**Background**
Contract fabricators weld steel frames, brackets and cabinets in batches of 50 to 500. They run their own cells two shifts a day and pay for their own repairs. They need a floor-mounted six-axis arc welding robot arm for MIG/MAG work. The controller and the welding source stand apart and are not part of this job.

**Goals**
- Reach 1.4 m from the base axis to the wrist centre, with a payload of 6 kg at the tool mount.
- Turn through at least 300° at the base.
- Move at 170°/s or more on the three arm axes and 350°/s or more on the three wrist axes.
- Return to a taught point within ±0.1 mm.
- Weld inside box frames without the torch cable catching on work or fixtures.
- Let one fitter change the torch cable, a wearing part, without opening a gear room.
- Keep the taught positions through a shutdown.
- Factory cost of at most €8,000 without controller and welding source.

**Constraints**
- 300 robots a year.
- Mass of at most 180 kg.
- Existing floor plates have four M16 anchors on a 250 mm square.
- Three-phase 220 V supply, 3 kW.
- Welding at 350 A, 60 % duty. The current must not pass through the robot's bearings.
- The robot carries its own wire: 5 kg on S 200 spools to EN ISO 544.
- Welding lead and gas arrive in a conduit 34.5 mm outside.
- Spatter, fume and grinding dust.
- ISO 10218-1 applies. Each of the three arm axes needs a hard limit that stops a runaway at full speed and load.
- The maker is a general machine builder with machining, sheet metal, plastics, welding, painting and assembly. Regional suppliers offer every common casting, forging, moulding, gear cutting, heat treatment and plating process, and catalogue drives.

**Design reasoning**

**What 6 kg at 1.4 m asks of each axis**

The upper arm is 614 mm long. The forearm is 620 mm long and offset 200 mm above the elbow. With the shoulder 150 mm ahead of the base axis, reach is 150 + 614 + √(620² + 200²) = 1,415 mm.

The shoulder, J2, sets the size of the machine. With the arm stretched out and loaded it holds an estimated 472 N m. J3 holds about 152 N m with the forearm level. At J5, the payload at the flange needs 59 N × 0.1 m = 6 N m.

**No balancer and no parallel link**

A balancer would relieve J2, and a link would let the elbow motor sit low. That motor weighs 6.2 kg and costs J2 only 6.2 × 9.81 × 0.614 = 37 N m. J2 is rated at 580 N m, so it has 108 N m to spare. Both alternatives add bearings that the owner must maintain, so the arm is a plain one-sided link.

The wire spool is different, because it can sit anywhere. On the elbow, 5 kg of wire would add another 30 N m, so the spool goes on the turret. The feeder stays on the elbow, close to the torch.

**A clear way for the torch cable**

A cable slung outside the forearm catches on box frames. It therefore runs from the feeder straight through J4, between the prongs of a forked forearm and into a hollow J6.

Driving J5 and J6 by concentric shafts from behind the elbow would fill the bore that the cable needs. Their two motors sit in a hump on the forearm instead, with a belt down each prong. This costs J3 1.3 × 9.81 × (0.425 + 0.354) = 10 N m.

The J4 shaft has a 54 mm bore. An acetal tube, 40 mm outside and 35 mm inside, carries the 22 mm torch cable. The wrist motors' four 6 mm leads lie in the 7 mm ring around it.

**Motors and reducers**

All six axis motors are bought servos with brakes and absolute encoders.

- **J1:** a 6 N m motor drives a hollow cycloidal reducer through gears, 117 to 1 in all. Rated torque is 445 N m and peak 1,225 N m. Arm and load come to about 64 kg m² at full reach, so the peak gives at most 1,225 / 64 = 19 rad/s².
- **J2:** the same motor, 121 to 1. Holding takes 472 / (121 × 0.8) = 4.9 of its 6 N m.
- **J3:** a 3.2 N m motor, 81 to 1. The reducer limits it to 167 N m, which leaves 10 % over the holding load with the forearm level.
- **J4:** a 0.64 N m motor, a 50 to 1 strain wave unit and an 88/48 gear pair, rated at 27 N m.
- **J5:** the same motor and strain wave unit with a belt, 76.5 to 1, rated at 16 N m.
- **J6:** the same motor with a belt, mitre gears and a 68/16 pair, 12.75 to 1, rated at 6 N m. At the 15 N m peak the belt pulls 15 / 4.25 / 0.8 / 0.0286 = 154 N of the 180 N it may carry.

One input gear serves both J2 and J3, and one small motor serves all three wrist axes. That cuts the owner's spares.

**Taking play out at the wrist**

Plain spur pairs at J4 and J6 would let the torch rock by their backlash. Each last wheel is therefore split, and springs turn its loose half against the pinion. At J4, eight springs of 69 N at 54 mm give 30 N m, more than the rated 27. At J6, three springs give 1.9 N m, enough for the drag of the twisted torch cable but not for the full load. The mitre gears are only shimmed into mesh.

Encoders on the outputs would also correct wind-up in the reducers. The cost aim rules out six more of them.

**Castings for 300 a year**

Die casting needs steel tools for each large link, which 300 sets a year cannot repay under the cost aim. Sand casting needs only patterns and core boxes, and it gives closed hollow sections.

Base and turret are cast iron, because their weight does not load J2. The castings beyond J2 are aluminium A356. The lower arm's waist is 97 × 62 mm with an 8 mm wall. Taken as a rectangular tube, it would see 1,500,000 / 55,000 = 27 MPa even under the whole J2 peak. Fatigue and the sections at the hubs are still to be worked out. Castings carry draft and 3 mm of stock on machined faces.

The spur gears are 42CrMo4, turned, hobbed and hardened. Shafts, rings and guides are turned. Lids, brackets and motor plates are laser-cut, and folded where needed, so they need no tools of their own.

**Hard limits**

At J1, a dog on the turret meets a steel pin 153 mm from the axis. The drive's peak is 1,225 / 0.153 = 8 kN, which leaves the pin straight. A full-speed overrun carries about 390 J once the drive is cut. The pin absorbs it by bending an estimated 18 mm, and is then replaced.

At J3, a damper at each end, rated at 110 J, faces an estimated 68 J once the drive is cut. At J2, the drive's peak puts 1,500 / 0.188 = 8 kN on the front polyurethane buffer and 1,500 / 0.088 = 17 kN on the rear one. Neither is shown to bear that, and neither takes a full-speed run.

**Leads, hose pack and welding current**

Thirteen leads rise through the J1 tube, whose end bushes are 36 mm in bore. Nine continue in a hose along the lower arm, and four reach the wrist motors. Clamps at both ends spread the J1 twist of 170° over at least 0.54 m. J4 twists its leads 150° over 0.42 m, or 357°/m against the 360°/m that torsion cable bears. That leaves under 1 %, so the free length must grow.

A steel arm on the turret holds the hose pack clear of everything that stands on the base. An 8 mm phenolic disc and sleeved screws insulate the torch from the flange. The feeder's foot, the spool hub and the wire outlet also insulate.

**Building and servicing it**

The turret is built on its reducer and lowered onto the base. The lower arm follows, then the elbow. The forearm is completed on the bench with its wrist, and its shaft is passed through J4. A 5 mm setting pin holds the split wheel in line while the pinion enters, and is then drawn out through the grease inlet.

The torch cable pulls through 35 mm bores. The connector plate draws out on slack leads to reach the cell that backs up the encoders.

**Against the brief**

- Reach: met, 1,415 mm.
- Payload: to be tested. With the forearm level J3 holds 152 of 167 N m, but when the forearm dips, the masses above J3's axis swing outward and may use up the rest. That load must be worked out first, and J3's drive enlarged if it tops 167 N m. J5 can hold 6 kg no further than 16 / 59 = 0.27 m from its axis, less what the wrist's own weight takes.
- Base turn: met, 340°.
- Speed: met, 195°/s or more on the arm axes and 390°/s or more at the wrist. J2 then turns its motor at 3,930 of 4,000 rpm, J3 at 2,970 of 3,000 and J4 at 5,960 of 6,000.
- Repeatability: to be tested. J1's plain gears alone let the wrist centre swing (0.08 / 72 + 0.08 / 33) / 34 × 1,415 = 0.15 mm at full reach, and the mitre pair adds play at the torch. The play of all six axes must be added up before release.
- Cable access: met along the forearm, to be tested where the cable bows between the prongs. Past about 90° at J5 the cable bends tighter than three diameters, which shortens its life, so the bow needs more room or J5 a shorter range.
- Cable change: met. No gear room is opened, but the feeder must be unbolted first, as its outlet stands 6 mm behind the guide tube.
- Positions kept through a shutdown: a 3.6 V cell provides for it. Its life is to be tested.
- Mass: to be tested by weighing; the estimate is 158 kg.
- Floor plate, spool and conduit: met, with four 18 mm holes on a 250 mm square, a 50 mm hub with its drive pin at 44.5 mm, and 34.5 mm clips.
- Supply of 3 kW: to be tested over a welding cycle. The motors are rated at 5.4 kW together, so the controller must cap their joint draw.
- Welding current: insulated at torch, feeder and wire, to be tested. The torch is rated at 350 A, but its supplier must confirm the 60 % duty.
- Dust and two-shift life: seals, lids and belt covers are provided, to be tested.
- Hard limits: J2 missed, and J1 and J3 missed if the drive still pushes. With the drive cut, both are to be tested, as neither estimate counts the motor's rotor. J1's pin resists with about 390 / 0.018 = 22,000 N, and the drive's peak takes up 8,000 N of that. The pin would then bend 390 / 14,000 = 0.028 m, and its tip would sink an estimated 11 of the 14 mm by which the dog overlaps it, with the motor's rotor not yet counted. At J3 the drive's peak adds 412 × 0.016 / 0.105 = 63 J over the damper's stroke, and 131 J is more than the rated 110 J. J2 relies on the controller's limit and the brake, so the ISO 10218-1 assessment stays open. Before release J2 needs energy-absorbing stops in place of its buffers, and J3 needs dampers rated well above 131 J, which counts neither the motor's rotor nor gravity. All three limits, and the castings that take the blow, must be sized for a full-speed run under load, with both counted in and the drive still pushing. None of this is in the model yet: it still has the J1 pin, the J2 buffers, the 110 J dampers at J3 and castings not sized for such a run.
- Cost: not costed, so the €8,000 limit is open until quotes are in. Sand castings, iron below the shoulder, laser-cut plates, shared motors and single encoders serve it.

design.py (build123d, millimetres) builds the pieces and their assembly, and ends with product, the parts list, where each made piece names the folder of its shop programs. Its other words: bodies: what moves as one, the first standing still; joins: how the copies of a body hold; joints: a tree, each at 0 in the pose drawn; couples: gears, screws, belts and cables; cables: drawn only; order: each copy with the way it comes from, and how far; show: about six seconds of the product at work; stands: false if it is held, hung or bolted down; mounted: what a wall, door or bench holds; yearly: how many are made in a year; spec: the ratings, loads, sizes and flows of such a product; drives: what moves each axis; tools: tool points with their payload. Part 1 of 6:

FILE: design.py
"""Six-axis hollow-arm arc welding robot: 1.4 m reach, 6 kg payload. The arm points toward -x; the large motors face -y."""

import math
from bisect import bisect
from collections import namedtuple
from functools import cache
from itertools import accumulate

from build123d import *


# ---- Axes, and the angles at which the arm stands
J2_X, J2_Z = -150, 450
LOWER_ARM, ELBOW_OFFSET, FOREARM, HAND = 614, 200, 620, 100
J2_ANGLE, J3_ANGLE, J4_ANGLE, J5_ANGLE = -20, 5, -5, -25

# ---- Shop sizes
STOCK = 3  # on the machined faces of castings
DRAFT = 1.5
BLEND, SMALL_BLEND = 5, 2.5  # inside corners of castings
FIT = 0.04  # comes off a spigot or shaft that is pushed in by hand
TIGHT, SMALL_TIGHT = 0.012, 0.006  # interference of a bearing's seat, k5 and N7
SPOT_FACE = 2  # depth, on a cast face
LEAD = 0.5  # lead-in chamfer
BACKLASH = 0.04  # comes off each gear's teeth
CLAMP_GAP, FLOAT = 0.2, 0.3  # under a ring that clamps a bearing; beside a ring that slides
SLIDE = 0.02  # play of a bearing ring that slides
SET_SCREW, SET_SCREW_LENGTH = 4, 5
SPRING_PIN, SPRING_PIN_LENGTH = 2.5, 16  # ISO 8752
DIAMOND_TIGHT, DIAMOND_LAND, DIAMOND_ANGLE = 0.01, 0.2, 30  # a diamond pin: interference of its m6 shank, each land's width in diameters, slope of the flats
SHIM_T = 0.5  # DIN 988; chosen by gauging
LEAD_CLIP_W, LEAD_CLIP_WALL, LEAD_CLIP_TAB, LEAD_CLIP_SQUEEZE = 14, 2.5, 1.6, 0.6  # DIN 3016 loop clamps, rubber-lined: they hold the leads at both ends of each twist
BASE_BUNDLE, ARM_BUNDLE, TURRET_BUNDLE, WRIST_BUNDLE = 30, 22, 18, 15  # across thirteen, nine, four and four leads
MARK = 5  # zero marks: a pin or key of this size enters both links of an axis that stands at zero
PITCH = {3: 0.5, 4: 0.7, 5: 0.8, 6: 1, 8: 1.25, 10: 1.5}
CLEARANCE = {3: 3.4, 4: 4.5, 5: 5.5, 6: 6.6, 8: 9, 10: 11}
COUNTERBORE = {3: 6.5, 4: 8, 5: 10, 6: 11, 8: 15, 10: 18}
CAP_HEAD = {3: (5.5, 2.5), 4: (7, 3), 5: (8.5, 4), 6: (10, 5), 8: (13, 6), 10: (16, 8)}  # ISO 4762: head, key
PLUG, PLUG_PITCH, PLUG_LENGTH = 10, 1, 8  # DIN 906 grease plug

# ---- Bought units
Servo = namedtuple("Servo", "frame corner flange spigot spigot_h pcd screw shaft shaft_l length cap cap_l")
LARGE_SERVO = Servo(130, 166, 12, 110, 5, 145, 8, 22, 38, 130, 84, 20)
ELBOW_SERVO = LARGE_SERVO._replace(length=84)
SMALL_SERVO = Servo(60, 80, 7, 50, 3, 70, 4, 11, 25, 80, 50, 19)
KEY, KEY_PROUD = 6, 2.5  # DIN 6885 key of the large motors
FLAT = 1  # depth of the flat on a small shaft
LARGE_PLUGS = ((24, 34), (16, 24))  # power and brake, encoder: diameter, length
SMALL_PLUGS, SMALL_PLUG_H, SMALL_PLUG_NOSE = ((11, 11), (9, -11)), 14, 15  # likewise, angled, on the encoder's cap: socket, place across

Cycloid = namedtuple("Cycloid", "flange body carrier case_pcd case_screw out_pcd out_screw crank_teeth o_ring dowel")
J2_UNIT = Cycloid(190, 160, 134, 175, 8, 108, 10, 48, 123, 8)
J3_UNIT = Cycloid(145, 120, 104, 133, 6, 82, 8, 32, 94, 6)
CYCLOID_PINS, CASE_SCREWS, OUTPUT_ANGLES = 40, 12, (-45, -15, 15, 45, 135, 165, 195, 225)
# Along J2 and J3, from the motor's flange
CARRIER_BACK, CASE_BACK, CASE_SEAT, CASE_FLANGE, CASE_FRONT, CRANK_GEAR, OUTPUT_FACE = 23, 38, 48, 64, 76, 70, 82
DISCS = (46, 60)
INPUT_TEETH, INPUT_START, INPUT_END, INPUT_HUB = 16, 8, 79, 34
CARRIER_DOWEL, CARRIER_DOWEL_PROUD, OUTPUT_WASHER_T = 20, 8, 2  # a pilot centres each carrier on its link, and a diamond pin clocks it

# Hollow reducer of J1, heights above the floor
J1_FLANGE, J1_BODY, J1_CARRIER, J1_BORE, J1_CASE_PCD, J1_CARRIER_PCD, J1_PINS = 222, 184, 172, 49, 204, 140, 52
J1_SEAT, J1_FLANGE_LOW, J1_FLANGE_TOP, J1_CARRIER_TOP, J1_SPIGOT_TOP = 100, 142, 164, 166, 170
J1_DISCS, J1_DISC_BORE = (126, 150), 126
CENTRE_TEETH, J1_CRANK_TEETH, J1_CRANK_ANGLES = 66, 42, (0, 120, 240)
J1_MODULE, J1_WHEEL_TEETH, J1_PINION_TEETH, J1_MOTOR_ANGLE = 1.5, 96, 28, 45
J1_WHEEL_Z, J1_WHEEL_SEAT, J1_TOP_BEARING_Z, J1_SEAL_Z = 178, 63, 195, 208
TUBE, TUBE_BORE, TUBE_FLANGE, TUBE_FLANGE_T, TUBE_PCD, TUBE_LENGTH = 45, 39, 72, 5, 60, 120
J1_DOWEL, TUBE_BUSH_BORE = 8, 36

# Flat strain wave reducer of J4 and J5
WAVE_FLANGE, WAVE_FLANGE_T, WAVE_PCD, WAVE_SPIGOT, WAVE_BODY = 80, 8, 72, 62, 64
WAVE_OUTPUT, WAVE_OUTPUT_Z, WAVE_OUTPUT_PCD, WAVE_RATIO = 52, 20, 41, 50
GENERATOR_D, GENERATOR_BACK, GENERATOR_FRONT, GENERATOR_FLAT, GENERATOR_SCREW = 22, -3, 19.5, 12, 4  # along the axis, from the flange

Bearing = namedtuple("Bearing", "bore outside width")
B696, B698, B6900, B6902 = Bearing(6, 15, 5), Bearing(8, 19, 6), Bearing(10, 22, 6), Bearing(15, 28, 7)
B6710, B6807, B6812 = Bearing(50, 62, 6), Bearing(35, 47, 7), Bearing(60, 78, 10)
J4_CROSSED, CROSSED = Bearing(70, 100, 13), Bearing(60, 90, 13)
TUBE_SEAL, J4_SEAL, OUTPUT_SEAL, GEAR_SEAL = Bearing(45, 62, 8), Bearing(80, 92, 6), Bearing(70, 82, 6), Bearing(45, 55, 5)
BEARING_PROUD, RING_T, J4_RING_BORE, RING_BORE = 1.5, 9.5, 87, 77  # a crossed roller bearing stands out of its seat and centres its clamp ring

# Scissor gears: a loose half beside the wheel, which springs turn until the pinion's teeth are held on both flanks
Circlip = namedtuple("Circlip", "shaft t groove slot lug back")  # DIN 471
Spring = namedtuple("Spring", "outer wire coils free fitted")
Scissor = namedtuple("Scissor", "module teeth width bore circlip spring angles radius corner")
WIND = 0.3  # by which the mesh squeezes the springs beyond their pockets' length

# ---- Base
FOOT, FOOT_T, FOOT_CORNER, ANCHOR_SQUARE, ANCHOR_HOLE = 300, 16, 35, 250, 18
BASE_D, BASE_H, BASE_WALL = 260, 168, 10
DECK_LOW, DECK_TOP = 84, 104
BOX_X, BOX_W, BOX_H = 190, 184, 150
PLATE_W, PLATE_H, PLATE_T, PLATE_Z = 158, 108, 3.04, 76  # connector plate
PLATE_SCREWS = [(u, v) for u in (-73, 0, 73) for v in (-48, 48)]
Connector = namedtuple("Connector", "u barrel flange square lead")  # bayonet connectors of shells 28, 20 and 16: no plug fits another's socket
POWER, SIGNAL, FEED = CONNECTORS = Connector(-38, 38, 51, 39.7, 21), Connector(14, 30, 36.5, 29.4, 14), Connector(52, 23, 32, 24.6, 12)
SOCKET_V = -19
BOARD_W, BOARD_H, BOARD_T, BOARD_UP, BOARD_SPACER = 112, 38, 1.6, 20, 8
BOARD_HOLES = [(u, v) for u in (-51, 51) for v in (-14, 14)]
BOARD_SOCKETS = [14 * (k - 2.5) for k in range(6)]
CELL_HOLDER_HOLES = [(8.25, 2.5), (-38.23, 14.5)]  # Keystone 2460, for an AA cell
J1_STOP_R, J1_STOP_ANGLE, STOP_COLUMN, STOP_COLUMN_Z, STOP_SEAT = 153, 60, 62, 116, 64
STOP_PIN, STOP_NECK, STOP_NECK_Z, STOP_SLEEVE, STOP_SLEEVE_LENGTH = 24, 20, 152, 28, 17
STOP_SCREW, STOP_SCREW_LENGTH, STOP_SCREW_UP, STOP_GROOVE = 8, 16, 10, 21  # a set screw in a groove near the pin's foot
DECK_CLIP, DECK_BOSS = (72.5, 31.5, 70), 24  # x, y, z of the harness's clamp under the deck
J1_MARK_R = 121
EARTH_AT, EARTH_Z = (166, -60), 154

# ---- Turret
TURRET_D, TURRET_LOW, SKIRT_TOP, TURRET_FLOOR, TURRET_PAD, CUP_WALL = 274, 172, 232, 216, 222, 9
CUP_RIM = [(-140, 372), (-110, 356), (-70, 318), (-20, 262), (25, 234), (70, 226), (140, 224)]  # x, z
J2_MOTOR_Y, J2_DRUM = -62, 200
PEDESTAL_POCKET = [(-104, 232), (-48, 232), (-56, 352), (-112, 338)]  # x, z
EYE_Y, EYE_Z = -40, 556
SKIRT_PLUG_X, SKIRT_PLUG_Y, SKIRT_PLUG_Z, J1_INLET = -10, -141, 188, (52, -42)
DOG_R, DOG_L, DOG_W, DOG_T, DOG_TOOTH, DOG_DROP, DOG_TONGUE, DOG_SCREW_V = 150, 34, 62, 14, 20, 16, 8, 21  # a tongue in the turret's slot takes the blow
J2_STOP, ARM_ROOM = (-152, 62, 262), 256  # the buffer meets the lower arm 2 degrees past its range
J2_REAR_STOP = (-62, 54, 362)  # likewise, on a pillar
J2_MARK = (60, 88)  # x, z from the axis
# An arm on the skirt holds the hose pack out and up, so that it swings over all that stands on the base
PACK_PAD, PACK_SCREW_X, PACK_ARM_T, PACK_CLIP_AT, PACK_DIP = (-14, 155, 205), 22, 7.94, (175, 290), 20
J2_PLUG_Y = -33  # grease inlet
POST_R, POST_ANGLE, POST_Z = 116, 115, 317  # two posts for the hose's clip
CLIP_PLATE_T, ARM_CLIP_BACK = 4.76, 34  # a plate on them carries the clamp of the hose's leads
LEAD_POST, LEAD_POST_ANGLE = (22, -72, 268), 120  # the clamp of the turret's own leads, and their heading in it
SPOOL_X, SPOOL_Y, SPOOL_FOOT_W, SPOOL_T = 72, -128, 70, 6.35
SPOOL_SCREWS = [(SPOOL_X + u, -100) for u in (-17, 17)]
HUB_AT, SPOOL_TOP, SPOOL_TAB = (165, 400), (285, 505), 85  # x, z
HUB_D, HUB_LENGTH, HUB_FLANGE, SPOOL_SEAT, DRIVE_PIN_R = 50, 68, 100, 12, 44.5  # EN ISO 544 spool S 200, 52 to 55 wide
SPINDLE, HUB_WEB, DRAG_D, DRAG_T, BRAKE_SPRING = 20, 30, 38, 2, 18  # the brake inside the hub
OUTLET_AT, OUTLET_HOLE, SPOOL_BEND = 50, 14, 9  # along the tab
GUARD_R, GUARD_T, GUARD_W, TRAY_DROP = 150, 3, 110, 125

# ---- Lower arm: z, y from, y to, x from, x to, fullness, parting
LOWER_ROWS = [(-88, 24, 78, -88, 88, 5, 0), (6, 24, 79, -88, 88, 5, 0), (70, 28, 88, -76, 74, 4.5, 0), (135, 36, 98, -63, 58, 4, 0),
              (220, 42, 105, -55, 49, 3.5, 0), (330, 46, 108, -52, 45, 3.5, 0), (440, 54, 113, -53, 47, 3.5, 0),
              (530, 66, 115, -59, 60, 4, 0), (608, 71, 115, -70, 70, 5, 0), (684, 71, 115, -70, 70, 5, 0)]
LOWER_ROOT_ROWS = [(45, 32, 79, -70, 68, 4, 0), (80, 33, 81, -67, 64, 4, 0), (135, 40, 93, -60, 55, 4, 0)]  # the core is slimmer under the lid's seat and behind the buffers
LOWER_WALL, CLAMP_FLATS = 8, (86, 68)  # flats on the hubs for the vises
INNER_PAD_Y, INNER_PAD_Z, INNER_PAD_HALF, TIE_AT = 32, 188, 37, (49.5, 367)  # spare fixing points
ARM_MARK_Y = (38.5, 71)  # spot faces for the zero marks of J2 and J3
J3_MOTOR_Y = -15
LUG_HALF, LUG_Y = 12, 32.5  # on the inner side, for the dampers of J3
Hub = namedtuple("Hub", "z seat floor top recess cover unit")
J2_HUB = Hub(0, J2_MOTOR_Y + OUTPUT_FACE, 38, 83, 130, 156, J2_UNIT)
J3_HUB = Hub(LOWER_ARM, J3_MOTOR_Y + OUTPUT_FACE, 83, 118, 102, 126, J3_UNIT)
HUB_COVER_T, HUB_PILOT = 3.04, 4
CLIP_PADS, CLIP_Y, CLIP_REACH, HOSE = (215, 420), 116, 26, 34.5  # clips on the outer side, for corrugated conduit of 29 bore

# ---- Elbow housing: z, x from, x to, y from, y to, fullness, parting
ELBOW_ROWS = [(-66, -48, 10, -11, 29, 4, 0), (-20, -114, 30, -12, 30, 4.5, 0), (40, -170, 15, -16, 31, 4.5, 0),
              (80, -204, -56, -26, 36, 4, 0), (114, -221, -121, -36, 41, 4, 0), (150, -224, -130, -47, 47, 3.5, 0), (196, -224, -134, -50, 50, 3, 0)]
BARREL_ROWS = [(-233.5, -73, 85, -73, 73, 2.05, 0), (-215, -74, 94, -75, 75, 2.15, 0), (-190, -76, 96, -77, 77, 2.2, 0), (-156, -77, 84, -78, 78, 2.1, 0)]  # x, z from, z to, y from, y to
ELBOW_WALL, J3_DRUM, BARREL = 7, 168, 144
J4_BEARING_X, CASE_FRONT_X, CASE_BACK_X, GEAR_COVER_T = -232, -162, -119, 12
J4_MODULE, J4_WHEEL_TEETH, J4_PINION_TEETH, EAR_ANGLE = 1.5, 88, 48, 148
GEAR_CASE_R, EAR_R, GEAR_RIM = 81, 51, 11
COVER_DOWEL, COVER_DOWEL_LENGTH, COVER_DOWEL_PROUD = 5, 14, 6.5  # a round pin places the gear cover, and a diamond pin clocks it
J4_RING_PCD = 122
J4_FLANGE, J4_FLANGE_T, J4_FLANGE_PCD, J4_BORE, J4_WHEEL_SEAT, J4_NUT = 110, 12, 95, 54, 68, 65
J4_WHEEL_X, J4_WHEEL_W, J4_HUB_LENGTH, J4_NUT_W, J4_KEY, ROOT_DOWEL = -142, 10, 15, 12, 8, 5
# Eight springs of 69 N: 29.7 N m, against the 27 that J4 is rated for
J4_SCISSOR = Scissor(J4_MODULE, J4_WHEEL_TEETH, 7, 85, Circlip(85, 3, 81.5, 3.15, 8.7, 7.8), Spring(8, 1.2, 6, 22.3, 16), [22.5 + 45 * k for k in range(8)], 54, 1.7)
SETTING_PIN = 5  # a fitter's pin of this size holds both halves with their teeth in line while the pinion goes in
# Stops of J3: the lower arm's lug meets a damper 1 degree past each end of the range, and lies square on it at half stroke.
# An overrun at full speed with payload, 68 J, gives 9 kN: about 50 MPa in lug and blocks
DAMPER, DAMPER_LENGTH, DAMPER_FACE, DAMPER_STUD = 37, 33, 26, 12
J3_STOPS, J3_STOP_R, J3_STOP_Y, J3_SEAT, J3_BLOCK_Y = ((180, -1), (45, 1)), 105, 42, 38.5, 58  # each: the bearing of the lug, and the side of it on which the damper lies
J3_MARK, J3_MARK_Y, J4_MARK_R = (-44, -77), 30, 64  # x, z from the axis
EAR_PLUG = (-141, -141, 254)
LEAD_HOLE, LEAD_HOLE_D, LEAD_BOSS_X = (0, 95), 32, -76  # y, z
J4_PLUG_R, J4_PLUG_ANGLES = 57, (90, 230)  # grease inlet and outlet; the inlet lies over the setting pin when J4 stands at zero
BUSH_FLANGE, BUSH_PCD, BUSH_SPIGOT = 98, 89, 72
ADAPTER_T = 10
BRACKET_Y, BRACKET_T, SHELF_Z = -82, 7.94, 134
BRACKET_SCREWS = [(-168, 158), (-149, 158), (-130, 158)]  # x, z
FEEDER_SCREWS = [(-55, -20), (8, -20)]  # x, y
WEB_SCREWS, WEB_Y = [(-122, 76), (-116, 34)], -27  # spare fixing points: x, z
ELBOW_WINDOW, ELBOW_WINDOW_Y, ELBOW_WINDOW_D, ELBOW_LID = (-150, 87), 42, 50, 76
FITTING_THREAD, FITTING_TAIL, FITTING_SEAT, FITTING_LENGTH = 32, 12, 8, 40  # the conduit's fitting in the lid, M32 x 1.5
SHELF_END, SHELF_CLIP, SHELF_NECK = 44, (-8, 200), 20  # a tongue of the shelf holds the hose pack's end at x, y, beyond the lower arm
COVER_CLIP = (50, -52)  # y, z from the J4 axis: the clamp of the wrist's leads

# ---- Forearm: the side outline runs from the root over the hump and round the wrist (x, z)
ROOT_X, WRIST_R = -242, 55
# The torch cable passes J4 inside a guide tube, and the wrist's leads in the ring between tube and shaft
GUIDE, GUIDE_BORE, GUIDE_ENDS, GUIDE_FLANGE, GUIDE_FLANGE_T, GUIDE_PCD, GUIDE_SEAT, THROAT = 40, 35, (-296, -92), 80, 4.5, 70, 9, 58
WRIST_LEAD, WRIST_LEAD_ANGLE, WRIST_LEAD_PITCH, GUIDE_TIES = 6, 45, 16, (-289, -281)
PRONG_TOP = [(-280, 64), (-288, 94), (-318, 110), (-370, 112), (-425, 107), (-474, 94), (-522, 75), (-572, 59)]
PRONG_BOTTOM = [(-584, -48), (-550, -35), (-500, -16), (-448, -1), (-390, 9), (-335, 15), (-297, 30)]
HUMP_ROWS = [(-478, 28, 78, -64, 64, 5, 0), (-466, 16, 93, -68, 68, 6, 0), (-430, 14, 101, -69, 69, 6, 0), (-380, 14, 107, -69, 69, 6, 0),
             (-335, -2, 109, -69, 69, 5, 0), (-298, -46, 107, -69, 69, 3.5, 0), (-268, -68, 100, -70, 70, 2.5, 0), (-239, -70, 86, -70, 70, 2.1, 0)]
ROOT_ROOM = [(-388, 23, 94, -54, 54, 8, 0), (-358, 19, 99, -54, 54, 7, 0), (-334, 9, 100, -54, 54, 5.5, 0),
             (-312, -12, 99, -56, 56, 3.8, 0), (-296, -34, 96, -57, 57, 3.3, 0), (-274, -54, 88, -58, 58, 2.6, 0)]
CABLE_WAY, CABLE_ROOF, CABLE_ROOF_X = [(22, -335), (15, -400)], 8, -330  # r, x of the torch cable's groove under the hump; the wall over it, and where that ends
PRONG_IN, PRONG_SEAT, PRONG_FLOOR, PRONG_OUT, PRONG_RIM = 56.5, 62, 64, 72, 10.5
COVER_FLANGE, COVER_ROOM, COVER_OUT, COVER_SCREWS = 77, 89, 93, 11
PRONG_BORE, CAP_D, CAP_PCD = 68, 86, 76.5
HAND_HOLE = (36, 50)  # to a wrist motor's plugs, under the opposite cover
J5_MARK = (-46, 17)  # x, z from the axis
MOTOR_PLATE_T, MOTOR_PLATE_SCREWS = 4.76, [(u, v) for u in (-43, 43) for v in (-6, 6)]
BELT_PITCH, BELT_W, BELT_Y, MOTOR_PULLEY = 3, 9, 80.5, 20  # 3GT, which may pull 180 N; the peak of J6 asks 154 with its losses
Belt = namedtuple("Belt", "teeth pulley slope side")
J5_BELT, J6_BELT = Belt(160, 30, 15.5, 1), Belt(223, 60, 13.5, -1)

# ---- Wrist
WRIST_HALF, CABLE_SLOT, CHEEK_R, NOSE_BACK, NOSE_H = 55, 46, 46, -54, 128
J6_BEARING_X, GEAR_ROOM, GEAR_ROOM_X, WAVE_SEAT_Y = -89, 74, -62, 35.5
J6_GEAR_TEETH, J6_PINION_TEETH, J6_GEAR_W = 68, 16, 7.5
# Three springs of 23 N: 1.9 N m, against about 1 from the twisted torch cable
J6_SCISSOR = Scissor(1, J6_GEAR_TEETH, 4, 46, Circlip(45, 1.75, 42.5, 1.85, 6.7, 4.7), Spring(4, 0.7, 8, 13.7, 11), (0, 120, 240), 27, 1.25)
MITRE_MODULE, MITRE_TEETH, MITRE_FACE = 1.25, 20, 6  # at the peak of J6, 3.5 N m: 930 MPa on the flanks, 160 at the roots
MITRE_FRONT, MITRE_PIN, MITRE_BACK = 9.5, 17.5, 23  # from the pair's apex
MITRE_HUB, MITRE_ROOM, MITRE_FLOOR = 16, 40, 27.5
KEEPER_T, KEEPER_SCREWS = 1.52, [(-37.5, -13.5), (-37.5, 13.5)]  # y, z
TRUNNION_FLANGE, TRUNNION_PCD, PULLEY_KEY = 60, 52, 3
NOSE_SCREWS = [(0, 55), (0, -55), *((u, v) for u in (-32, 32) for v in (-41, 41))]
HAND_BORE, J6_GEAR_PCD, TOOL_PCD, DOWEL, DOWEL_ANGLE = 40, 51, 60, 4, 15
J6_PLUG_X = -69  # grease plug
J6_MARK_R = (35.5, 44)  # in the insulator and the cap

# ---- Torch, measured out from the tool flange
INSULATOR_T, HOLDER_FLANGE, HOLDER_FLANGE_T, HOLDER_D, HOLDER_LENGTH, SENSOR_PCD, SENSOR_SPIGOT = 8, 72, 10, 50, 92, 41, 30
SLEEVE_BORE = 35  # of the insulator
SCREW_SLEEVE, SLEEVE_COLLAR, COLLAR_T, COLLAR_WASHER_T = 6, 9.5, 1.5, 0.5  # insulate the holder's screws
SENSOR_LENGTH, NECK_D, NECK_STRAIGHT, NECK_R, NECK_BEND, NECK_END, NOZZLE_LENGTH = 94, 17, 40, 70, 27, 30, 64

# ---- Sizes that follow
J1_OFFSET = J1_MODULE * (J1_WHEEL_TEETH + J1_PINION_TEETH) / 2
J4_OFFSET = J4_MODULE * (J4_WHEEL_TEETH + J4_PINION_TEETH) / 2
SIDE_SHAFT_Y = -(J6_GEAR_TEETH + J6_PINION_TEETH) / 2
GEAR_COVER_X = CASE_BACK_X + GEAR_COVER_T
TORCH_SEAT = INSULATOR_T + HOLDER_LENGTH
SLEEVE_LENGTH = -GEAR_ROOM_X - MITRE_BACK - 2 * B698.width
J5_TAIL_Y = WAVE_SEAT_Y - 4
PULLEY_HALF = BELT_W / 2 + 1
J4_SHAFT_X = ROOT_X - J4_FLANGE_T
GUIDE_X = J4_SHAFT_X - GUIDE_SEAT


# ================================================================ Planes and patterns

def on_x(x, way=1, y=0, z=0):
    return Plane((x, y, z), x_dir=(0, 1, 0), z_dir=(way, 0, 0))


def on_y(y, way=1, x=0, z=0):
    return Plane((x, y, z), x_dir=(1, 0, 0), z_dir=(0, way, 0))


def on_z(z, way=1, x=0, y=0):
    return Plane((x, y, z), x_dir=(1, 0, 0), z_dir=(0, 0, way))


def polar(r, angle):
    return r * math.cos(math.radians(angle)), r * math.sin(math.radians(angle))


def bolt_circle(pcd, count, first=0):
    return [polar(pcd / 2, first + 360 * k / count) for k in range(count)]


def flipped(spots):
    """Spots as they are seen from the other side."""
    return [(u, -v) for u, v in spots]


def side_view(spots, way):
    """Spots (x, z) as a plane that looks along y sees them."""
    return [(x, -way * z) for x, z in spots]


def oblong(x0, x1, y0, y1, r):
    """A rectangle with round corners."""
    with BuildSketch() as sketch:
        with Locations(((x0 + x1) / 2, (y0 + y1) / 2)):
            RectangleRounded(x1 - x0, y1 - y0, r)
    return sketch.face()


def outline(corners, r=0):
    """A polygon, its corners rounded by r."""
    area = sum(a[0] * b[1] - a[1] * b[0] for a, b in zip(corners, [*corners[1:], corners[0]]))
    with BuildSketch() as sketch:
        Polygon(*(corners if area > 0 else corners[::-1]), align=None)
        if r:
            fillet(sketch.vertices(), r)
    return sketch.face()


def wrapped(*circles):
    """The outline of a band round the circles (x, y, r), taken anticlockwise."""
    ways = [math.degrees(math.atan2(b[1] - a[1], b[0] - a[0]) - math.acos((a[2] - b[2]) / math.dist(a[:2], b[:2])))
            for a, b in zip(circles, [*circles[1:], circles[0]])]
    on = lambda c, angle: Vector(c[:2]) + Vector(polar(c[2], angle))
    edges = []
    for k, circle in enumerate(circles):
        come, go = ways[k - 1], ways[k]
        edges.append(Edge.make_three_point_arc(on(circle, come), on(circle, come + (go - come) % 360 / 2), on(circle, go)))
        edges.append(Edge.make_line(on(circle, go), on(circles[(k + 1) % len(circles)], go)))
    return Face(Wire(edges))


def prism(plane, face, height, taper=0, mode=Mode.ADD):
    extrude(plane * face, amount=height, dir=plane.z_dir, taper=taper, mode=mode)


def spun(plane, corners, mode=Mode.ADD):
    """Revolves corners (r, z) about the plane's normal."""
    section = Face(Wire.make_polygon([plane.from_local_coords((r, 0, z)) for r, z in corners]))
    revolve(section, Axis(plane.origin, plane.z_dir), mode=mode)


def boss(plane, d, height, edge=0, mode=Mode.ADD):
    """A round boss with draft, its far edge rounded."""
    top = d / 2 - height * math.tan(math.radians(DRAFT))
    cone = Solid.make_cone(d / 2, top, height)
    add(plane * (cone.fillet(edge, [cone.edges().sort_by(Axis.Z)[-1]]) if edge else cone), mode=mode)


def rod(plane, d, z0, z1, spots=((0, 0),), mode=Mode.ADD):
    add([plane * Solid.make_cylinder(d / 2, z1 - z0, Plane((u, v, z0))) for u, v in spots], mode=mode)


def pad(plane, face, height, edge):
    """A drafted pad, its far edges rounded."""
    block = Solid.extrude_taper(face, (0, 0, height), DRAFT)
    add(plane * block.fillet(edge, block.faces().sort_by(Axis.Z)[-1].edges()))


def split_pad(plane, face, reach):
    """A pad across a mould's parting, drafted both ways from it."""
    add([plane * Solid.extrude_taper(side, (0, 0, height), DRAFT) for side, height in ((face, reach), (-face, -reach))])


# ================================================================ Machined features
# Each cuts the piece that is being built, and is listed in FEATURES for that piece's programs.
# Its plane lies on the machined face and looks out toward the tool.

FEATURES = []


def feature(kind, plane, **sizes):
    FEATURES.append(dict(kind=kind, plane=plane, **sizes))


def sunk(plane, corners, spots):
    """Takes a round tool's shape, corners (r, z), out at each spot."""
    tool = Solid.revolve(Face(Wire.make_polygon([(r, 0, z) for r, z in corners])), 360, Axis.Z)
    add([plane * Pos(u, v) * tool for u, v in spots], mode=Mode.SUBTRACT)


def point_of(d):
    """Height of a 140 degree drill point."""
    return d / 2 * math.tan(math.radians(20))


def faced(plane, area, stock=STOCK + 1, hole=0):
    """Mills a face flat within an outline or a diameter; hole is the cored opening in its middle."""
    area = area if isinstance(area, Face) else Face(Wire.make_circle(area / 2))
    prism(plane, area, stock, mode=Mode.SUBTRACT)
    feature("face", plane, area=area, top=stock, hole=hole)


def outlined(area, height):
    """A plate that is milled all over: its underside and outline first, then its top."""
    prism(Plane.XY, area, height)
    around = Face(Wire.make_circle(area.bounding_box().diagonal))
    feature("face", on_z(0, -1), area=around, top=height, hole=0)
    feature("contour", on_z(0, -1), area=area.mirror(Plane.XZ), height=height)
    feature("face", on_z(height), area=around, top=height, hole=0)


def pocketed(plane, area, depth):
    prism(plane.offset(-depth), area, depth, mode=Mode.SUBTRACT)
    feature("pocket", plane, area=area, depth=depth)


def bored(plane, d, depth, cored=0, lead=LEAD):
    """A bearing seat or pilot bore with its lead-in; cored is the opening that is there before."""
    mouth = [(d / 2 + lead, 0), (d / 2, -lead)] if lead else [(d / 2, 0)]
    sunk(plane, [(0, 0), *mouth, (d / 2, -depth), (0, -depth)], [(0, 0)])
    feature("bore", plane, d=d, depth=depth, hole=cored, lead=lead)


def led_in(plane, d):
    """The lead-in of a bore that is cut from its other end."""
    sunk(plane, [(0, 0), (d / 2 + LEAD, 0), (d / 2 - LEAD, -2 * LEAD), (0, -2 * LEAD)], [(0, 0)])
    feature("lead", plane, d=d, lead=LEAD)


def drilled(plane, spots, d, depth):
    sunk(plane, [(0, 0), (d / 2, 0), (d / 2, -depth), (0, -depth - point_of(d))], spots)
    feature("drill", plane, spots=spots, d=d, depth=depth)


def reamed(plane, spots, d, depth, beyond=1):
    """The drilling goes on beyond the reamed depth."""
    pilot = round(d - (0.2 if d <= 13 else 0.5), 1)
    sunk(plane, [(0, 0), (d / 2, 0), (d / 2, -depth), (pilot / 2, -depth), (pilot / 2, -depth - beyond), (0, -depth - beyond - point_of(pilot))], spots)
    feature("drill", plane, spots=spots, d=pilot, depth=depth + beyond)
    feature("ream", plane, spots=spots, d=d, depth=depth)


def tapped(plane, spots, size, depth, pitch=None, hole=None):
    """Threads of that depth; hole is the depth of a drilling that goes on further."""
    pitch = pitch or PITCH[size]
    core, hole = round(size - pitch + 0.001, 1), hole or depth + 2.5 * pitch
    sunk(plane, [(0, 0), (size / 2, 0), (size / 2, -depth), (core / 2, -depth), (core / 2, -hole), (0, -hole - point_of(core))], spots)
    feature("drill", plane, spots=spots, d=core, depth=hole)
    feature("tap", plane, spots=spots, d=size, pitch=pitch, depth=depth)


def spot_faced(plane, spots, d, depth):
    sunk(plane, [(0, 0), (d / 2, 0), (d / 2, -depth), (0, -depth)], spots)
    feature("counterbore", plane, spots=spots, d=d, depth=depth)


def counterbored(plane, spots, size, sink, depth, d=None):
    """Clearance holes for cap screws whose heads bear at sink below the plane."""
    drilled(plane, spots, CLEARANCE[size], depth)
    spot_faced(plane, spots, d or COUNTERBORE[size], sink)


def steps_to_corners(steps, start):
    """Corners (r, z) of a row of steps (diameter, z at which it ends)."""
    return [(d / 2, z) for (d, end), begin in zip(steps, [start, *(z for _, z in steps)]) for z in (begin, end)]


def chamfered(corners, lead):
    """The section with a lead-in on each outside corner."""
    out = []
    for before, corner, after in zip([corners[-1], *corners], corners, [*corners[1:], corners[0]]):
        back, on = Vector(before) - Vector(corner), Vector(after) - Vector(corner)
        if corner[0] > 3 and on.cross(back).Z > 0 and min(back.length, on.length) > 1.5 * lead:
            out += [tuple(Vector(corner) + way.normalized() * lead)[:2] for way in (back, on)]
        else:
            out.append(corner)
    return out


def turned(outside, bore=None, start=0, lead=LEAD):
    """A turned body along z; outside and bore are steps (diameter, z at which it ends)."""
    inside = steps_to_corners(bore or [(0, outside[-1][1])], start)
    corners = chamfered(steps_to_corners(outside, start) + inside[::-1], lead)
    spun(Plane.XY, corners)
    feature("turn", Plane.XY, corners=corners, outside=outside, bore=bore, start=start)


def grooved(d, floor, z0, z1):
    """A square groove down to the diameter floor, in a shaft or a bore of diameter d."""
    spun(Plane.XY, [(d / 2, z0), (floor / 2, z0), (floor / 2, z1), (d / 2, z1)], Mode.SUBTRACT)
    feature("groove", Plane.XY, d=d, floor=floor, z0=z0, z1=z1)


def notched(plane, angle, r0, r1, depth):
    """A zero mark: a slot that points at the plane's origin."""
    pocketed(plane, Rot(0, 0, angle) * oblong(r0, r1, -MARK / 2, MARK / 2, MARK / 2 - 0.05), depth)


def flank(module, teeth):
    """Points (radius, angle from the tooth's middle) up one involute flank of 20 degrees."""
    pitch_r, pressure = module * teeth / 2, math.radians(20)
    base_r, involute = pitch_r * math.cos(pressure), lambda a: math.tan(a) - a
    half = (math.pi * module / 2 - BACKLASH) / (2 * pitch_r) + involute(pressure)
    low, high = max(base_r, pitch_r - 1.25 * module), pitch_r + module
    return [(r, math.degrees(half - involute(math.acos(base_r / r)))) for r in (low, (low + high) / 2, high)]


@cache
def gear_face(module, teeth, tip=0):
    """A spur gear's outline, a tooth on +x; tip draws the teeth on past the blank."""
    (low, middle, high), root = flank(module, teeth), module * (teeth / 2 - 1.25)
    edges = []
    for k in range(teeth):
        at = lambda r, angle: Vector(polar(r, 360 * k / teeth + angle))
        for side in (-1, 1):
            edges.append(Edge.make_three_point_arc(*(at(r, side * angle) for r, angle in (low, middle, high))))
            if low[0] > root + 0.01:
                edges.append(Edge.make_line(at(root, side * low[1]), at(low[0], side * low[1])))
        top = [at(high[0], -high[1]), *([at(high[0] + tip, 0)] if tip else []), at(high[0], high[1])]
        edges += [Edge.make_line(a, b) for a, b in zip(top, top[1:])]
        edges.append(Edge.make_line(at(root, low[1]), at(root, 360 / teeth - low[1])))
    face = Face(Wire(edges))
    return face if face.normal_at().Z > 0 else -face


def hobbed(module, teeth, z0, z1):
    gaps = Face(Wire.make_circle(module * (teeth / 2 + 2)), [gear_face(module, teeth).outer_wire()])
    prism(on_z(z0), gaps, z1 - z0, mode=Mode.SUBTRACT)
    feature("hob", Plane.XY, module=module, teeth=teeth, z0=z0, z1=z1)


def keywayed(bore, width, depth, z0, z1):
    """A DIN 6885 keyway toward +x."""
    prism(on_z(z0), outline([(0, -width / 2), (bore / 2 + depth, -width / 2), (bore / 2 + depth, width / 2), (0, width / 2)]), z1 - z0, mode=Mode.SUBTRACT)
    feature("broach", Plane.XY, width=width, reach=bore / 2 + depth, z0=z0, z1=z1)


def key_face(width, length):
    with BuildSketch() as sketch:
        SlotOverall(length, width, rotation=90)
    return sketch.face()


def key_seated(d, z, width, length, depth):
    """The seat of a form A key, on the +x side of a shaft."""
    pocketed(on_x(d / 2, z=z), key_face(width, length), depth)


def flatted(d, z0, z1):
    """A flat for a set screw, on the +x side of a shaft."""
    faced(on_x(d / 2 - FLAT), oblong(-d, d, z0, z1, 2), FLAT + 0.5)


def meshing(teeth, way, mate_teeth, mate_angle=0):
    """The angle of a gear that lies toward way from its mate."""
    return way + 180 - (180 - (way - mate_angle) * mate_teeth) / teeth


# ================================================================ Sculpted bodies

def section(x, y0, y1, z0, z1, n, mid, slope, side):
    """The outline across X at x: y0 to y1 wide at height mid, z0 to z1 high. n: 2 an ellipse, 3 full, 6 nearly square; (above, below) if they differ. Both halves lean in from mid by slope, the draft."""
    y, half, edges = (y0 + y1) / 2, (y1 - y0) / 2, []
    for high, power in zip((z1 - mid, z0 - mid), n if isinstance(n, tuple) else (n, n)):
        if abs(high) < 1e-6:
            edges.append(Edge.make_line((x, y1, mid), (x, y0, mid)))
            continue
        lean = min(slope * abs(high), 0.6 * half)
        turns = [k * math.pi / 400 for k in range(401)]
        rise = [abs(math.sin(t)) ** (2 / power) if 0 < k < 400 else 0 for k, t in enumerate(turns)]
        fine = [Vector(x, y + (half - lean * r) * math.copysign(abs(math.cos(t)) ** (2 / power), math.cos(t)), mid + high * r) for t, r in zip(turns, rise)]
        run = [0, *accumulate((b - a).length for a, b in zip(fine, fine[1:]))]
        spots = [(bisect(run, s := run[-1] * k / 12) - 1, s) for k in range(1, 12)]
        points = [fine[0], *(fine[i] + (fine[i + 1] - fine[i]) * ((s - run[i]) / (run[i + 1] - run[i])) for i, s in spots), fine[-1]]
        ways = [Vector(0, -lean, way * high).normalized() * (run[-1] / 12) for way in (1, -1)]
        edges.append(Edge.make_spline(points, ways, parameters=list(range(13)), scale=False))
    return Wire([edges[side < 0], Edge.make_line((x, y0, mid), (x, y1, mid))] if side else edges)


def rounded(s, depth, how):
    """Rows that close the end s over depth: a "dome", a barrel about "y" or "z" (which narrows at its tip, for draft), or "flat" with an edge of that radius."""
    x, y0, y1, z0, z1, n, mid = s
    y, out = (y0 + y1) / 2, []
    for f in (0.12, 0.2, 0.3, 0.4, 0.5, 0.6, 0.7, 0.8, 0.87, 0.93, 0.97, 0.99, 1):
        fy, fz = {"dome": (f, f), "y": (1, f), "z": (f, 1 - (1 - f) ** 4 * 1.3), "flat": (1, 1)}[how]
        edge = abs(depth) * (1 - f) * (how == "flat")
        out.append((x + depth * (1 - math.sqrt(1 - f * f)), y + (y0 - y) * fy + edge, y + (y1 - y) * fy - edge, mid + (z0 - mid) * fz + edge, mid + (z1 - mid) * fz - edge, n, mid))
    return out


def even(rows):
    """Rows at even steps, on curves that pass through the given ones and never overshoot them: a loft through uneven sections bulges."""
    flat = [(*r[:5], *(r[5] if isinstance(r[5], tuple) else (r[5], r[5])), r[6]) for r in rows]
    steps = [math.hypot(b[0] - a[0], max(abs(v - u) for u, v in zip(a[1:5], b[1:5]))) for a, b in zip(flat, flat[1:])]
    rates = [[(v - u) / h for u, v in zip(a, b)] for a, b, h in zip(flat, flat[1:], steps)]
    slopes = [rates[0], *([2 * p * q / (p + q) if p * q > 0 else 0 for p, q in zip(a, b)] for a, b in zip(rates, rates[1:])), rates[-1]]
    out, count = [], min(max(round(sum(steps) / 15), 20), 40)
    for i in range(count):
        s, k = i * sum(steps) / (count - 1), 0
        while k < len(steps) - 1 and s > steps[k]:
            s, k = s - steps[k], k + 1
        t, h = s / steps[k], steps[k]
        r = [(1 + 2 * t) * (1 - t) ** 2 * a + t * (1 - t) ** 2 * h * p + t * t * (3 - 2 * t) * b + t * t * (t - 1) * h * q for a, b, p, q in zip(flat[k], flat[k + 1], slopes[k], slopes[k + 1])]
        out.append((*r[:5], (r[5], r[6]), r[7]))
    return out


def laid(rows, wall, start, end, past):
    rows = [(*r[:5], r[5] if len(r) > 5 else 2.5, r[6] if len(r) > 6 else (r[3] + r[4]) / 2) for r in rows]
    if wall:
        slope = lambda k, i: (rows[min(k + 1, len(rows) - 1)][i] - rows[max(k - 1, 0)][i]) / (rows[min(k + 1, len(rows) - 1)][0] - rows[max(k - 1, 0)][0])
        rows = [(r[0], *(r[i] + wall * math.hypot(1, slope(k, i)) * (1 if i % 2 else -1) for i in range(1, 5)), *r[5:]) for k, r in enumerate(rows)]
    for way, how in ((1, start), (-1, end)):
        first, rest = (rows[0], rows[1:]) if way > 0 else (rows[-1], rows[-2::-1])
        first = (first[0] + way * (wall if how else -past * bool(wall)), *first[1:])
        rows = ((rounded(first, way * max(how[0] - wall, 1), how[1]) if how else [first]) + rest)[::way]
    return even(rows)


def body(rows, wall=0.0, start=None, end=None, side=0, past=1.0, draft=1.5, at=Plane.XY):
    """A smooth solid along X through rows (x, y0, y1, z0, z1, n, mid); n and mid may be left off; mid = z0 (a flat bottom) is for solid bodies with square or dome ends only.
    start, end: (depth, "dome", "y", "z" or "flat") closes that end inside the first or last x, round or with an edge radius, and the next row lies further in than depth; None cuts it square and leaves it open.
    With wall: the room inside, which runs past an open end. side: 1 or -1 gives only what lies above or below mid; a room then reaches 1 past it, so that a half shell is the one less the other. at: where X, Y and Z lie."""
    rows = [(*r[:6], r[6] - side * bool(wall)) for r in laid(rows, wall, start, end, past)]
    near = [(rows[max(k - 1, 0)], rows[min(k + 1, len(rows) - 1)]) for k in range(len(rows))]
    steep = [min(math.hypot(1, max(abs(b[1] - a[1]), abs(b[2] - a[2])) / (b[0] - a[0])), 4) for a, b in near]
    return Solid.make_loft([at * section(*r, math.tan(math.radians(draft)) * s, side) for r, s in zip(rows, steep)])


# ================================================================ Castings
# cast_...() is the piece as it leaves the foundry, make_...() the piece as machined.

J1_MOTOR_AT = polar(J1_OFFSET, J1_MOTOR_ANGLE)
J1_CASE_SPOTS, J1_CARRIER_SPOTS = bolt_circle(J1_CASE_PCD, 8, 22.5), bolt_circle(J1_CARRIER_PCD, 8, 22.5)
DRAIN_SPOTS = bolt_circle(212, 6)
ANCHORS = [(u * ANCHOR_SQUARE / 2, v * ANCHOR_SQUARE / 2) for u in (-1, 1) for v in (-1, 1)]
J1_STOP_AT, STOP_FOOT = polar(J1_STOP_R, J1_STOP_ANGLE), STOP_COLUMN_Z - STOP_SEAT
DOG = Plane((*polar(DOG_R, J1_STOP_ANGLE + 180), TURRET_LOW), x_dir=(*polar(1, J1_STOP_ANGLE + 180), 0), z_dir=(0, 0, -1))
DOG_SPOTS, CLIP_SPOTS = [(0, -DOG_SCREW_V), (0, DOG_SCREW_V)], [(-CLIP_REACH, 0), (CLIP_REACH, 0)]
PACK_SPOTS = [(PACK_PAD[0] + u, PACK_PAD[2]) for u in (-PACK_SCREW_X, PACK_SCREW_X)]
DECK_SEAT = Plane(DECK_CLIP, x_dir=(1, 0, 0), z_dir=(0, 0, -1))
POST_SEAT = Plane(LEAD_POST, x_dir=(*polar(1, LEAD_POST_ANGLE + 90), 0), z_dir=(0, 0, 1))
EAR = polar(J4_OFFSET, EAR_ANGLE)  # y, z from the J4 axis
POSTS = Plane((*polar(POST_R, POST_ANGLE), POST_Z), x_dir=(*polar(1, POST_ANGLE - 90), 0), z_dir=(0, 0, 1))


def motor_spots(servo, first=45):
    return bolt_circle(servo.pcd, 4, first)


def case_spots(unit):
    return bolt_circle(unit.case_pcd, CASE_SCREWS, 15)


def output_spots(unit):
    return [polar(unit.out_pcd / 2, angle) for angle in OUTPUT_ANGLES]


def dowel_spot(pcd):
    return [(pcd / 2, 0)]


def clip_screw(bundle):
    """Where the screw of a loop clamp stands; the leads run along y."""
    return bundle / 2 + 8.5, 0


def clip_boss(seat, bundle):
    return Plane(seat.from_local_coords(clip_screw(bundle)), seat.x_dir, seat.z_dir)


def cover_spots(d):
    return bolt_circle(d - 13, 4, 45)


@cache
def cast_base():
    r, lean = BASE_D / 2, (BASE_H - FOOT_T) * math.tan(math.radians(1))
    inside = r - lean - BASE_WALL + 1
    with BuildPart() as base:
        pad(on_z(-STOCK), oblong(-FOOT / 2, FOOT / 2, -FOOT / 2, FOOT / 2, FOOT_CORNER), FOOT_T + STOCK, 3)
        spun(Plane.XY, [(0, 0), (r + 7, 0), (r + 6, FOOT_T), (r + 2, FOOT_T + 2), (r, FOOT_T + 7), (r - lean, BASE_H - 2), (r - lean - 2, BASE_H), (0, BASE_H)])
        pad(on_z(-STOCK), oblong(40, BOX_X - 1, -BOX_W / 2, BOX_W / 2, 14), BOX_H + STOCK, 8)  # connector box
        fillet(base.edges(Select.NEW), BLEND)
        pad(on_x(BOX_X - 9, z=PLATE_Z), oblong(-PLATE_W / 2 - 2, PLATE_W / 2 + 2, -PLATE_H / 2 - 2, PLATE_H / 2 + 2, 8), 9 + STOCK, 1)
        column = wrapped((*polar(J1_STOP_R + 3, J1_STOP_ANGLE), STOP_COLUMN / 2), (*polar(r - 30, J1_STOP_ANGLE), STOP_COLUMN / 2 + 2))
        pad(on_z(-STOCK), column, STOP_COLUMN_Z + 2 * STOCK, 2)
        boss(on_z(BOX_H - 4, 1, *EARTH_AT), 20, EARTH_Z - BOX_H + 4 + STOCK)
        # Rooms above and below the deck, and the box behind them
        spun(Plane.XY, [(0, DECK_TOP), (inside - 6, DECK_TOP), (inside - 2, DECK_TOP + 4), (inside, BASE_H + 1), (0, BASE_H + 1)], Mode.SUBTRACT)
        spun(Plane.XY, [(0, -STOCK), (inside + 2, -STOCK), (inside, DECK_LOW - 5), (inside - 5, DECK_LOW), (0, DECK_LOW)], Mode.SUBTRACT)
        room = BOX_W / 2 - BASE_WALL - 3
        prism(on_y(-room, 1), outline(side_view([(60, 10), (BOX_X - 14, 10), (BOX_X - 14, BOX_H - 11), (r + 1, BOX_H - 11), (r + 1, DECK_LOW - 6), (60, DECK_LOW - 6)], 1), 5), 2 * room, mode=Mode.SUBTRACT)
        prism(on_x(BOX_X - 20, z=PLATE_Z), oblong(-PLATE_W / 2 + 13, PLATE_W / 2 - 13, -PLATE_H / 2 + 13, PLATE_H / 2 - 13, 6), 30, mode=Mode.SUBTRACT)
        boss(clip_boss(DECK_SEAT, BASE_BUNDLE).offset(DECK_CLIP[2] - DECK_LOW - 1), DECK_BOSS, DECK_LOW + 1 - DECK_CLIP[2] + STOCK)
        rod(Plane.XY, TUBE_FLANGE + 4, DECK_LOW - 1, DECK_TOP + 1, mode=Mode.SUBTRACT)
    return base.part

def make_base():
    with BuildPart() as base:
        add(cast_base())
        drilled(on_z(DECK_TOP), DRAIN_SPOTS, 7, DECK_TOP - DECK_LOW + 1)
        faced(on_z(0, -1), oblong(-FOOT / 2 - 5, BOX_X + 5, -J1_STOP_AT[1] - STOP_COLUMN / 2 - 8, FOOT / 2 + 5, 10), hole=BASE_D - 30)
        counterbored(on_z(DECK_LOW, -1), J1_CARRIER_SPOTS, 10, SPOT_FACE, DECK_TOP - DECK_LOW + 1)
        bored(on_z(DECK_TOP), J1_CARRIER, DECK_TOP - J1_SEAT, TUBE_FLANGE + 2)
        reamed(on_z(J1_SEAT), dowel_spot(J1_CARRIER_PCD), J1_DOWEL, CARRIER_DOWEL - CARRIER_DOWEL_PROUD)
        notched(on_z(BASE_H), -90, J1_MARK_R, BASE_D / 2 + 4, 4)
        drilled(on_z(0, -1), ANCHORS, ANCHOR_HOLE, FOOT_T + 1)
        spot_faced(on_z(FOOT_T), ANCHORS, 30, SPOT_FACE)
        clip = clip_boss(DECK_SEAT, BASE_BUNDLE)
        faced(clip, DECK_BOSS + 4)
        tapped(clip, [(0, 0)], 5, 11)
        stop = on_z(STOP_COLUMN_Z, 1, *J1_STOP_AT)
        faced(stop, STOP_PIN + 16)
        reamed(stop, [(0, 0)], STOP_PIN, STOP_SEAT)
        tapped(on_x(J1_STOP_AT[0] + STOP_COLUMN / 2 + 1, 1, J1_STOP_AT[1], STOP_FOOT + STOP_SCREW_UP), [(0, 0)], STOP_SCREW, 24)
        faced(on_z(EARTH_Z, 1, *EARTH_AT), 26)  # stays bare of paint
        tapped(on_z(EARTH_Z, 1, *EARTH_AT), [(0, 0)], 8, 18)
        faced(on_x(BOX_X, z=PLATE_Z), oblong(-PLATE_W / 2 - 5, PLATE_W / 2 + 5, -PLATE_H / 2 - 5, PLATE_H / 2 + 5, 10))
        tapped(on_x(BOX_X, z=PLATE_Z), PLATE_SCREWS, 4, 9)
    return base.part


@cache
def cast_turret():
    r, high = TURRET_D / 2, 380
    drum = on_y(J2_MOTOR_Y, x=J2_X, z=J2_Z)
    with BuildPart() as turret:
        # Skirt and cup, cut down along its slanting rim
        spun(Plane.XY, [(0, J1_FLANGE_TOP - STOCK), (J1_FLANGE / 2, J1_FLANGE_TOP - STOCK), (J1_FLANGE / 2 + 0.5, TURRET_LOW), (r + 1, TURRET_LOW), (r, SKIRT_TOP), (r - 3, SKIRT_TOP + 5), (r - 5.5, high),
                        (r - 5.5 - CUP_WALL, high), (r - 8 - CUP_WALL, TURRET_FLOOR + 5), (r - 13 - CUP_WALL, TURRET_FLOOR), (0, TURRET_FLOOR)])
        with BuildSketch(Plane.XZ) as above:
            with BuildLine():
                Spline(*CUP_RIM)
                Polyline(CUP_RIM[-1], (CUP_RIM[-1][0], high + 9), (CUP_RIM[0][0], high + 9), CUP_RIM[0])
            make_face()
        extrude(above.sketch, amount=r + 9, both=True, mode=Mode.SUBTRACT)
        rod(drum, J2_DRUM + 6, CASE_SEAT - 4, 220, mode=Mode.SUBTRACT)  # room for the lower arm's hub
        rod(drum, ARM_ROOM, OUTPUT_FACE, 220, mode=Mode.SUBTRACT)  # and for the arm, swung right down
        rod(on_z(TURRET_PAD, 1, *J1_MOTOR_AT), LARGE_SERVO.corner + 14, 0, 150, mode=Mode.SUBTRACT)
        # Pedestal and drum of J2
        wall = wrapped((J2_X, J2_Z, J2_DRUM / 2), (-96, TURRET_FLOOR, 24), (-50, TURRET_FLOOR - 2, 16))
        wall = Solid.extrude(on_y(J2_MOTOR_Y + CASE_SEAT - 1, -1) * wall, (0, 2 - CASE_SEAT, 0))
        add(wall.fillet(6, [e for f in wall.faces().filter_by(Axis.Y) for e in f.edges()]))
        fillet(turret.edges(Select.NEW).filter_by(lambda edge: edge.length > 100).group_by(Axis.Y)[0].sort_by(Axis.X)[0], BLEND)  # into the cup, on the motor's side
        prism(on_y(J2_MOTOR_Y + 14), outline(side_view(PEDESTAL_POCKET, 1), 9), CASE_SEAT - 14, mode=Mode.SUBTRACT)
        rod(drum, J2_UNIT.flange + 2, 8, CASE_SEAT + STOCK)
        rod(drum, LARGE_SERVO.corner + 4, -STOCK, 8)
        prism(on_y(J2_MOTOR_Y + 34, -1, J2_X, J2_Z), wrapped((8, 84, 14), (36, 60, 20), (*J2_MARK, 10)), 26)  # lug for the zero mark
        boss(on_z(EYE_Z - 14, 1, J2_X, EYE_Y), 28, 14 + STOCK)
        # Pads: J1 motor, spool holder, grease outlet, stops
        boss(on_z(TURRET_LOW, 1, *J1_MOTOR_AT), LARGE_SERVO.corner + 2, TURRET_PAD + STOCK - TURRET_LOW, 2)
        pad(on_z(TURRET_LOW), oblong(SPOOL_X - 36, SPOOL_X + 36, SPOOL_Y + 2, -80, 12), TURRET_PAD + STOCK - TURRET_LOW, 2)
        pad(on_z(TURRET_LOW, 1, SKIRT_PLUG_X), oblong(-16, 16, SKIRT_PLUG_Y - STOCK - 0.5, -125, 8), 54, 6)
        fillet(turret.edges(Select.NEW), SMALL_BLEND)
        pad(Plane(DOG.origin, DOG.x_dir), oblong(-27, DOG_L / 2 + 2, -DOG_W / 2 - 3, DOG_W / 2 + 3, 8), 54, 7)
        fillet(turret.edges(Select.NEW), SMALL_BLEND)
        pad(on_x(-95, -1, J2_STOP[1], J2_STOP[2]), oblong(-17, 17, -17, 17, 12), -95 - J2_STOP[0] + STOCK, 2)
        fillet(turret.edges(Select.NEW), SMALL_BLEND)
        pad(on_z(TURRET_LOW, 1, PACK_PAD[0]), oblong(-PACK_SCREW_X - 15, PACK_SCREW_X + 15, 120, PACK_PAD[1] + STOCK, 4), PACK_PAD[2] + 20 - TURRET_LOW, 3)
        boss(on_z(TURRET_FLOOR - 2, 1, *J2_REAR_STOP[:2]), 40, J2_REAR_STOP[2] + STOCK - TURRET_FLOOR + 2)
        for x, y, z in [*(POSTS.from_local_coords(spot) for spot in CLIP_SPOTS), clip_boss(POST_SEAT, TURRET_BUNDLE).origin]:
            boss(on_z(TURRET_FLOOR - 2, 1, x, y), 24, z + STOCK - TURRET_FLOOR + 2)
        # Gear room and cored bores
        spun(Plane.XY, [(0, 150), (89, 150), (88, 192), (84, J1_TOP_BEARING_Z + 1), (0, J1_TOP_BEARING_Z + 1)], Mode.SUBTRACT)
        rod(Plane.XY, TUBE + 5, 190, 240, mode=Mode.SUBTRACT)
        rod(drum, LARGE_SERVO.spigot - 6, -9, 60, mode=Mode.SUBTRACT)
        rod(drum, J2_UNIT.carrier + 5, CARRIER_BACK - 2, 60, mode=Mode.SUBTRACT)
    return turret.part


def motor_seat(plane, servo, cored, depth):
    """Face, pilot bore and threads for a large motor; the pilot is bored from the reducer's side, in line with its seat."""
    bored(Plane(plane.offset(-depth).origin, plane.x_dir, -plane.z_dir), servo.spigot, depth + STOCK + 0.5, cored, lead=0)
    faced(plane, servo.corner + 8, hole=cored)
    led_in(plane, servo.spigot)
    tapped(plane, motor_spots(servo), servo.screw, 15)


def reducer_seat(plane, unit, cored):
    """Face, pilot bore and threads for the case of a cycloidal reducer."""
    faced(plane, unit.flange + 6, hole=cored)
    bored(plane, unit.body, CASE_SEAT - CASE_BACK + 1, cored)
    tapped(plane, case_spots(unit), unit.case_screw, 16)


def make_turret():
    motor = on_z(TURRET_PAD, 1, *J1_MOTOR_AT)
    with BuildPart() as turret:
        add(cast_turret())
        below = on_z(J1_FLANGE_TOP, -1)
        faced(below, 232, hole=174)
        bored(below, J1_BODY, J1_SPIGOT_TOP - J1_FLANGE_TOP + 1, 174)
        tapped(below, J1_CASE_SPOTS, 8, 16)
        pocketed(DOG, oblong(-DOG_L / 2 - 1, DOG_L, -DOG_W / 2 - 10, DOG_W / 2 + 10, 8.5), DOG_T)
        pocketed(DOG, oblong(-DOG_L / 2 - 6, DOG_L, -DOG_TOOTH / 2, DOG_TOOTH / 2, 5), DOG_T + DOG_TONGUE + 0.5)
        tapped(DOG.offset(-DOG_T), DOG_SPOTS, 8, 17)
        bored(on_z(J1_TOP_BEARING_Z + 1, -1), B6812.outside + SLIDE, B6812.width - 1 + FLOAT, TUBE + 5)
        faced(motor, LARGE_SERVO.corner + 8)
        bored(motor, LARGE_SERVO.spigot, LARGE_SERVO.spigot_h + 1)
        bored(motor.offset(-LARGE_SERVO.spigot_h - 1), 49, TURRET_PAD - LARGE_SERVO.spigot_h - J1_WHEEL_Z + 1, lead=0)  # pinion
        bored(on_z(J1_WHEEL_Z - 2, 1, *J1_MOTOR_AT), 14, 5, lead=0)
        tapped(motor, motor_spots(LARGE_SERVO, J1_MOTOR_ANGLE + 45), LARGE_SERVO.screw, 15)
        bored(on_z(TURRET_PAD), TUBE_SEAL.outside, TURRET_PAD - J1_SEAL_Z, TUBE + 5, lead=0)
        tapped(on_z(TURRET_FLOOR), [J1_INLET], PLUG, PLUG_LENGTH + 2, PLUG_PITCH, 22)  # grease inlet
        faced(on_z(TURRET_PAD), oblong(SPOOL_X - 40, SPOOL_X + 40, SPOOL_Y - 14, -76, 9), 18)
        tapped(on_z(TURRET_PAD), SPOOL_SCREWS, 8, 16)
        faced(on_z(EYE_Z, 1, J2_X, EYE_Y), 34)
        tapped(on_z(EYE_Z, 1, J2_X, EYE_Y), [(0, 0)], 10, 19)
        motor_seat(on_y(J2_MOTOR_Y, -1, J2_X, J2_Z), LARGE_SERVO, LARGE_SERVO.spigot - 6, CARRIER_BACK - 1)
        reducer_seat(on_y(J2_MOTOR_Y + CASE_SEAT, 1, J2_X, J2_Z), J2_UNIT, J2_UNIT.carrier + 4)
        outlet = on_y(SKIRT_PLUG_Y, -1, SKIRT_PLUG_X, SKIRT_PLUG_Z)
        faced(outlet, oblong(-20, 20, -21, 43, 9))
        tapped(outlet, [(0, 0)], PLUG, PLUG_LENGTH + 2, PLUG_PITCH, 57)
        stop = on_x(J2_STOP[0], -1, J2_STOP[1], J2_STOP[2])
        faced(stop, 48)
        tapped(stop, [(0, 0)], 8, 20)
        tapped(on_x(J2_X - J2_DRUM / 2, -1, J2_PLUG_Y, J2_Z), [(0, 0)], PLUG, PLUG_LENGTH + 3, PLUG_PITCH, 32)  # grease inlet of J2
        faced(on_z(J2_REAR_STOP[2], 1, *J2_REAR_STOP[:2]), 38)
        tapped(on_z(J2_REAR_STOP[2], 1, *J2_REAR_STOP[:2]), [(0, 0)], 8, 20)
        pack = on_y(PACK_PAD[1], 1, PACK_PAD[0], PACK_PAD[2])
        faced(pack, oblong(-PACK_SCREW_X - 18, PACK_SCREW_X + 18, -24, 38, 9))
        tapped(on_y(PACK_PAD[1]), side_view(PACK_SPOTS, 1), 8, 15)
        notched(on_z(TURRET_LOW, -1), 90, J1_MARK_R, TURRET_D / 2 + 12, 4)
        reamed(on_y(J2_MOTOR_Y + 8, -1, J2_X, J2_Z), [J2_MARK], MARK, 27)
        faced(POSTS, oblong(-CLIP_REACH - 13, CLIP_REACH + 13, -18, 22, 9), 26)
        tapped(POSTS, CLIP_SPOTS, 5, 12)
        clip = clip_boss(POST_SEAT, TURRET_BUNDLE)
        faced(clip, 28)
        tapped(clip, [(0, 0)], 5, 11)
    return turret.part


LOWER_PLANE = Plane((0, 0, 0), x_dir=(0, 0, 1), z_dir=(-1, 0, 0))
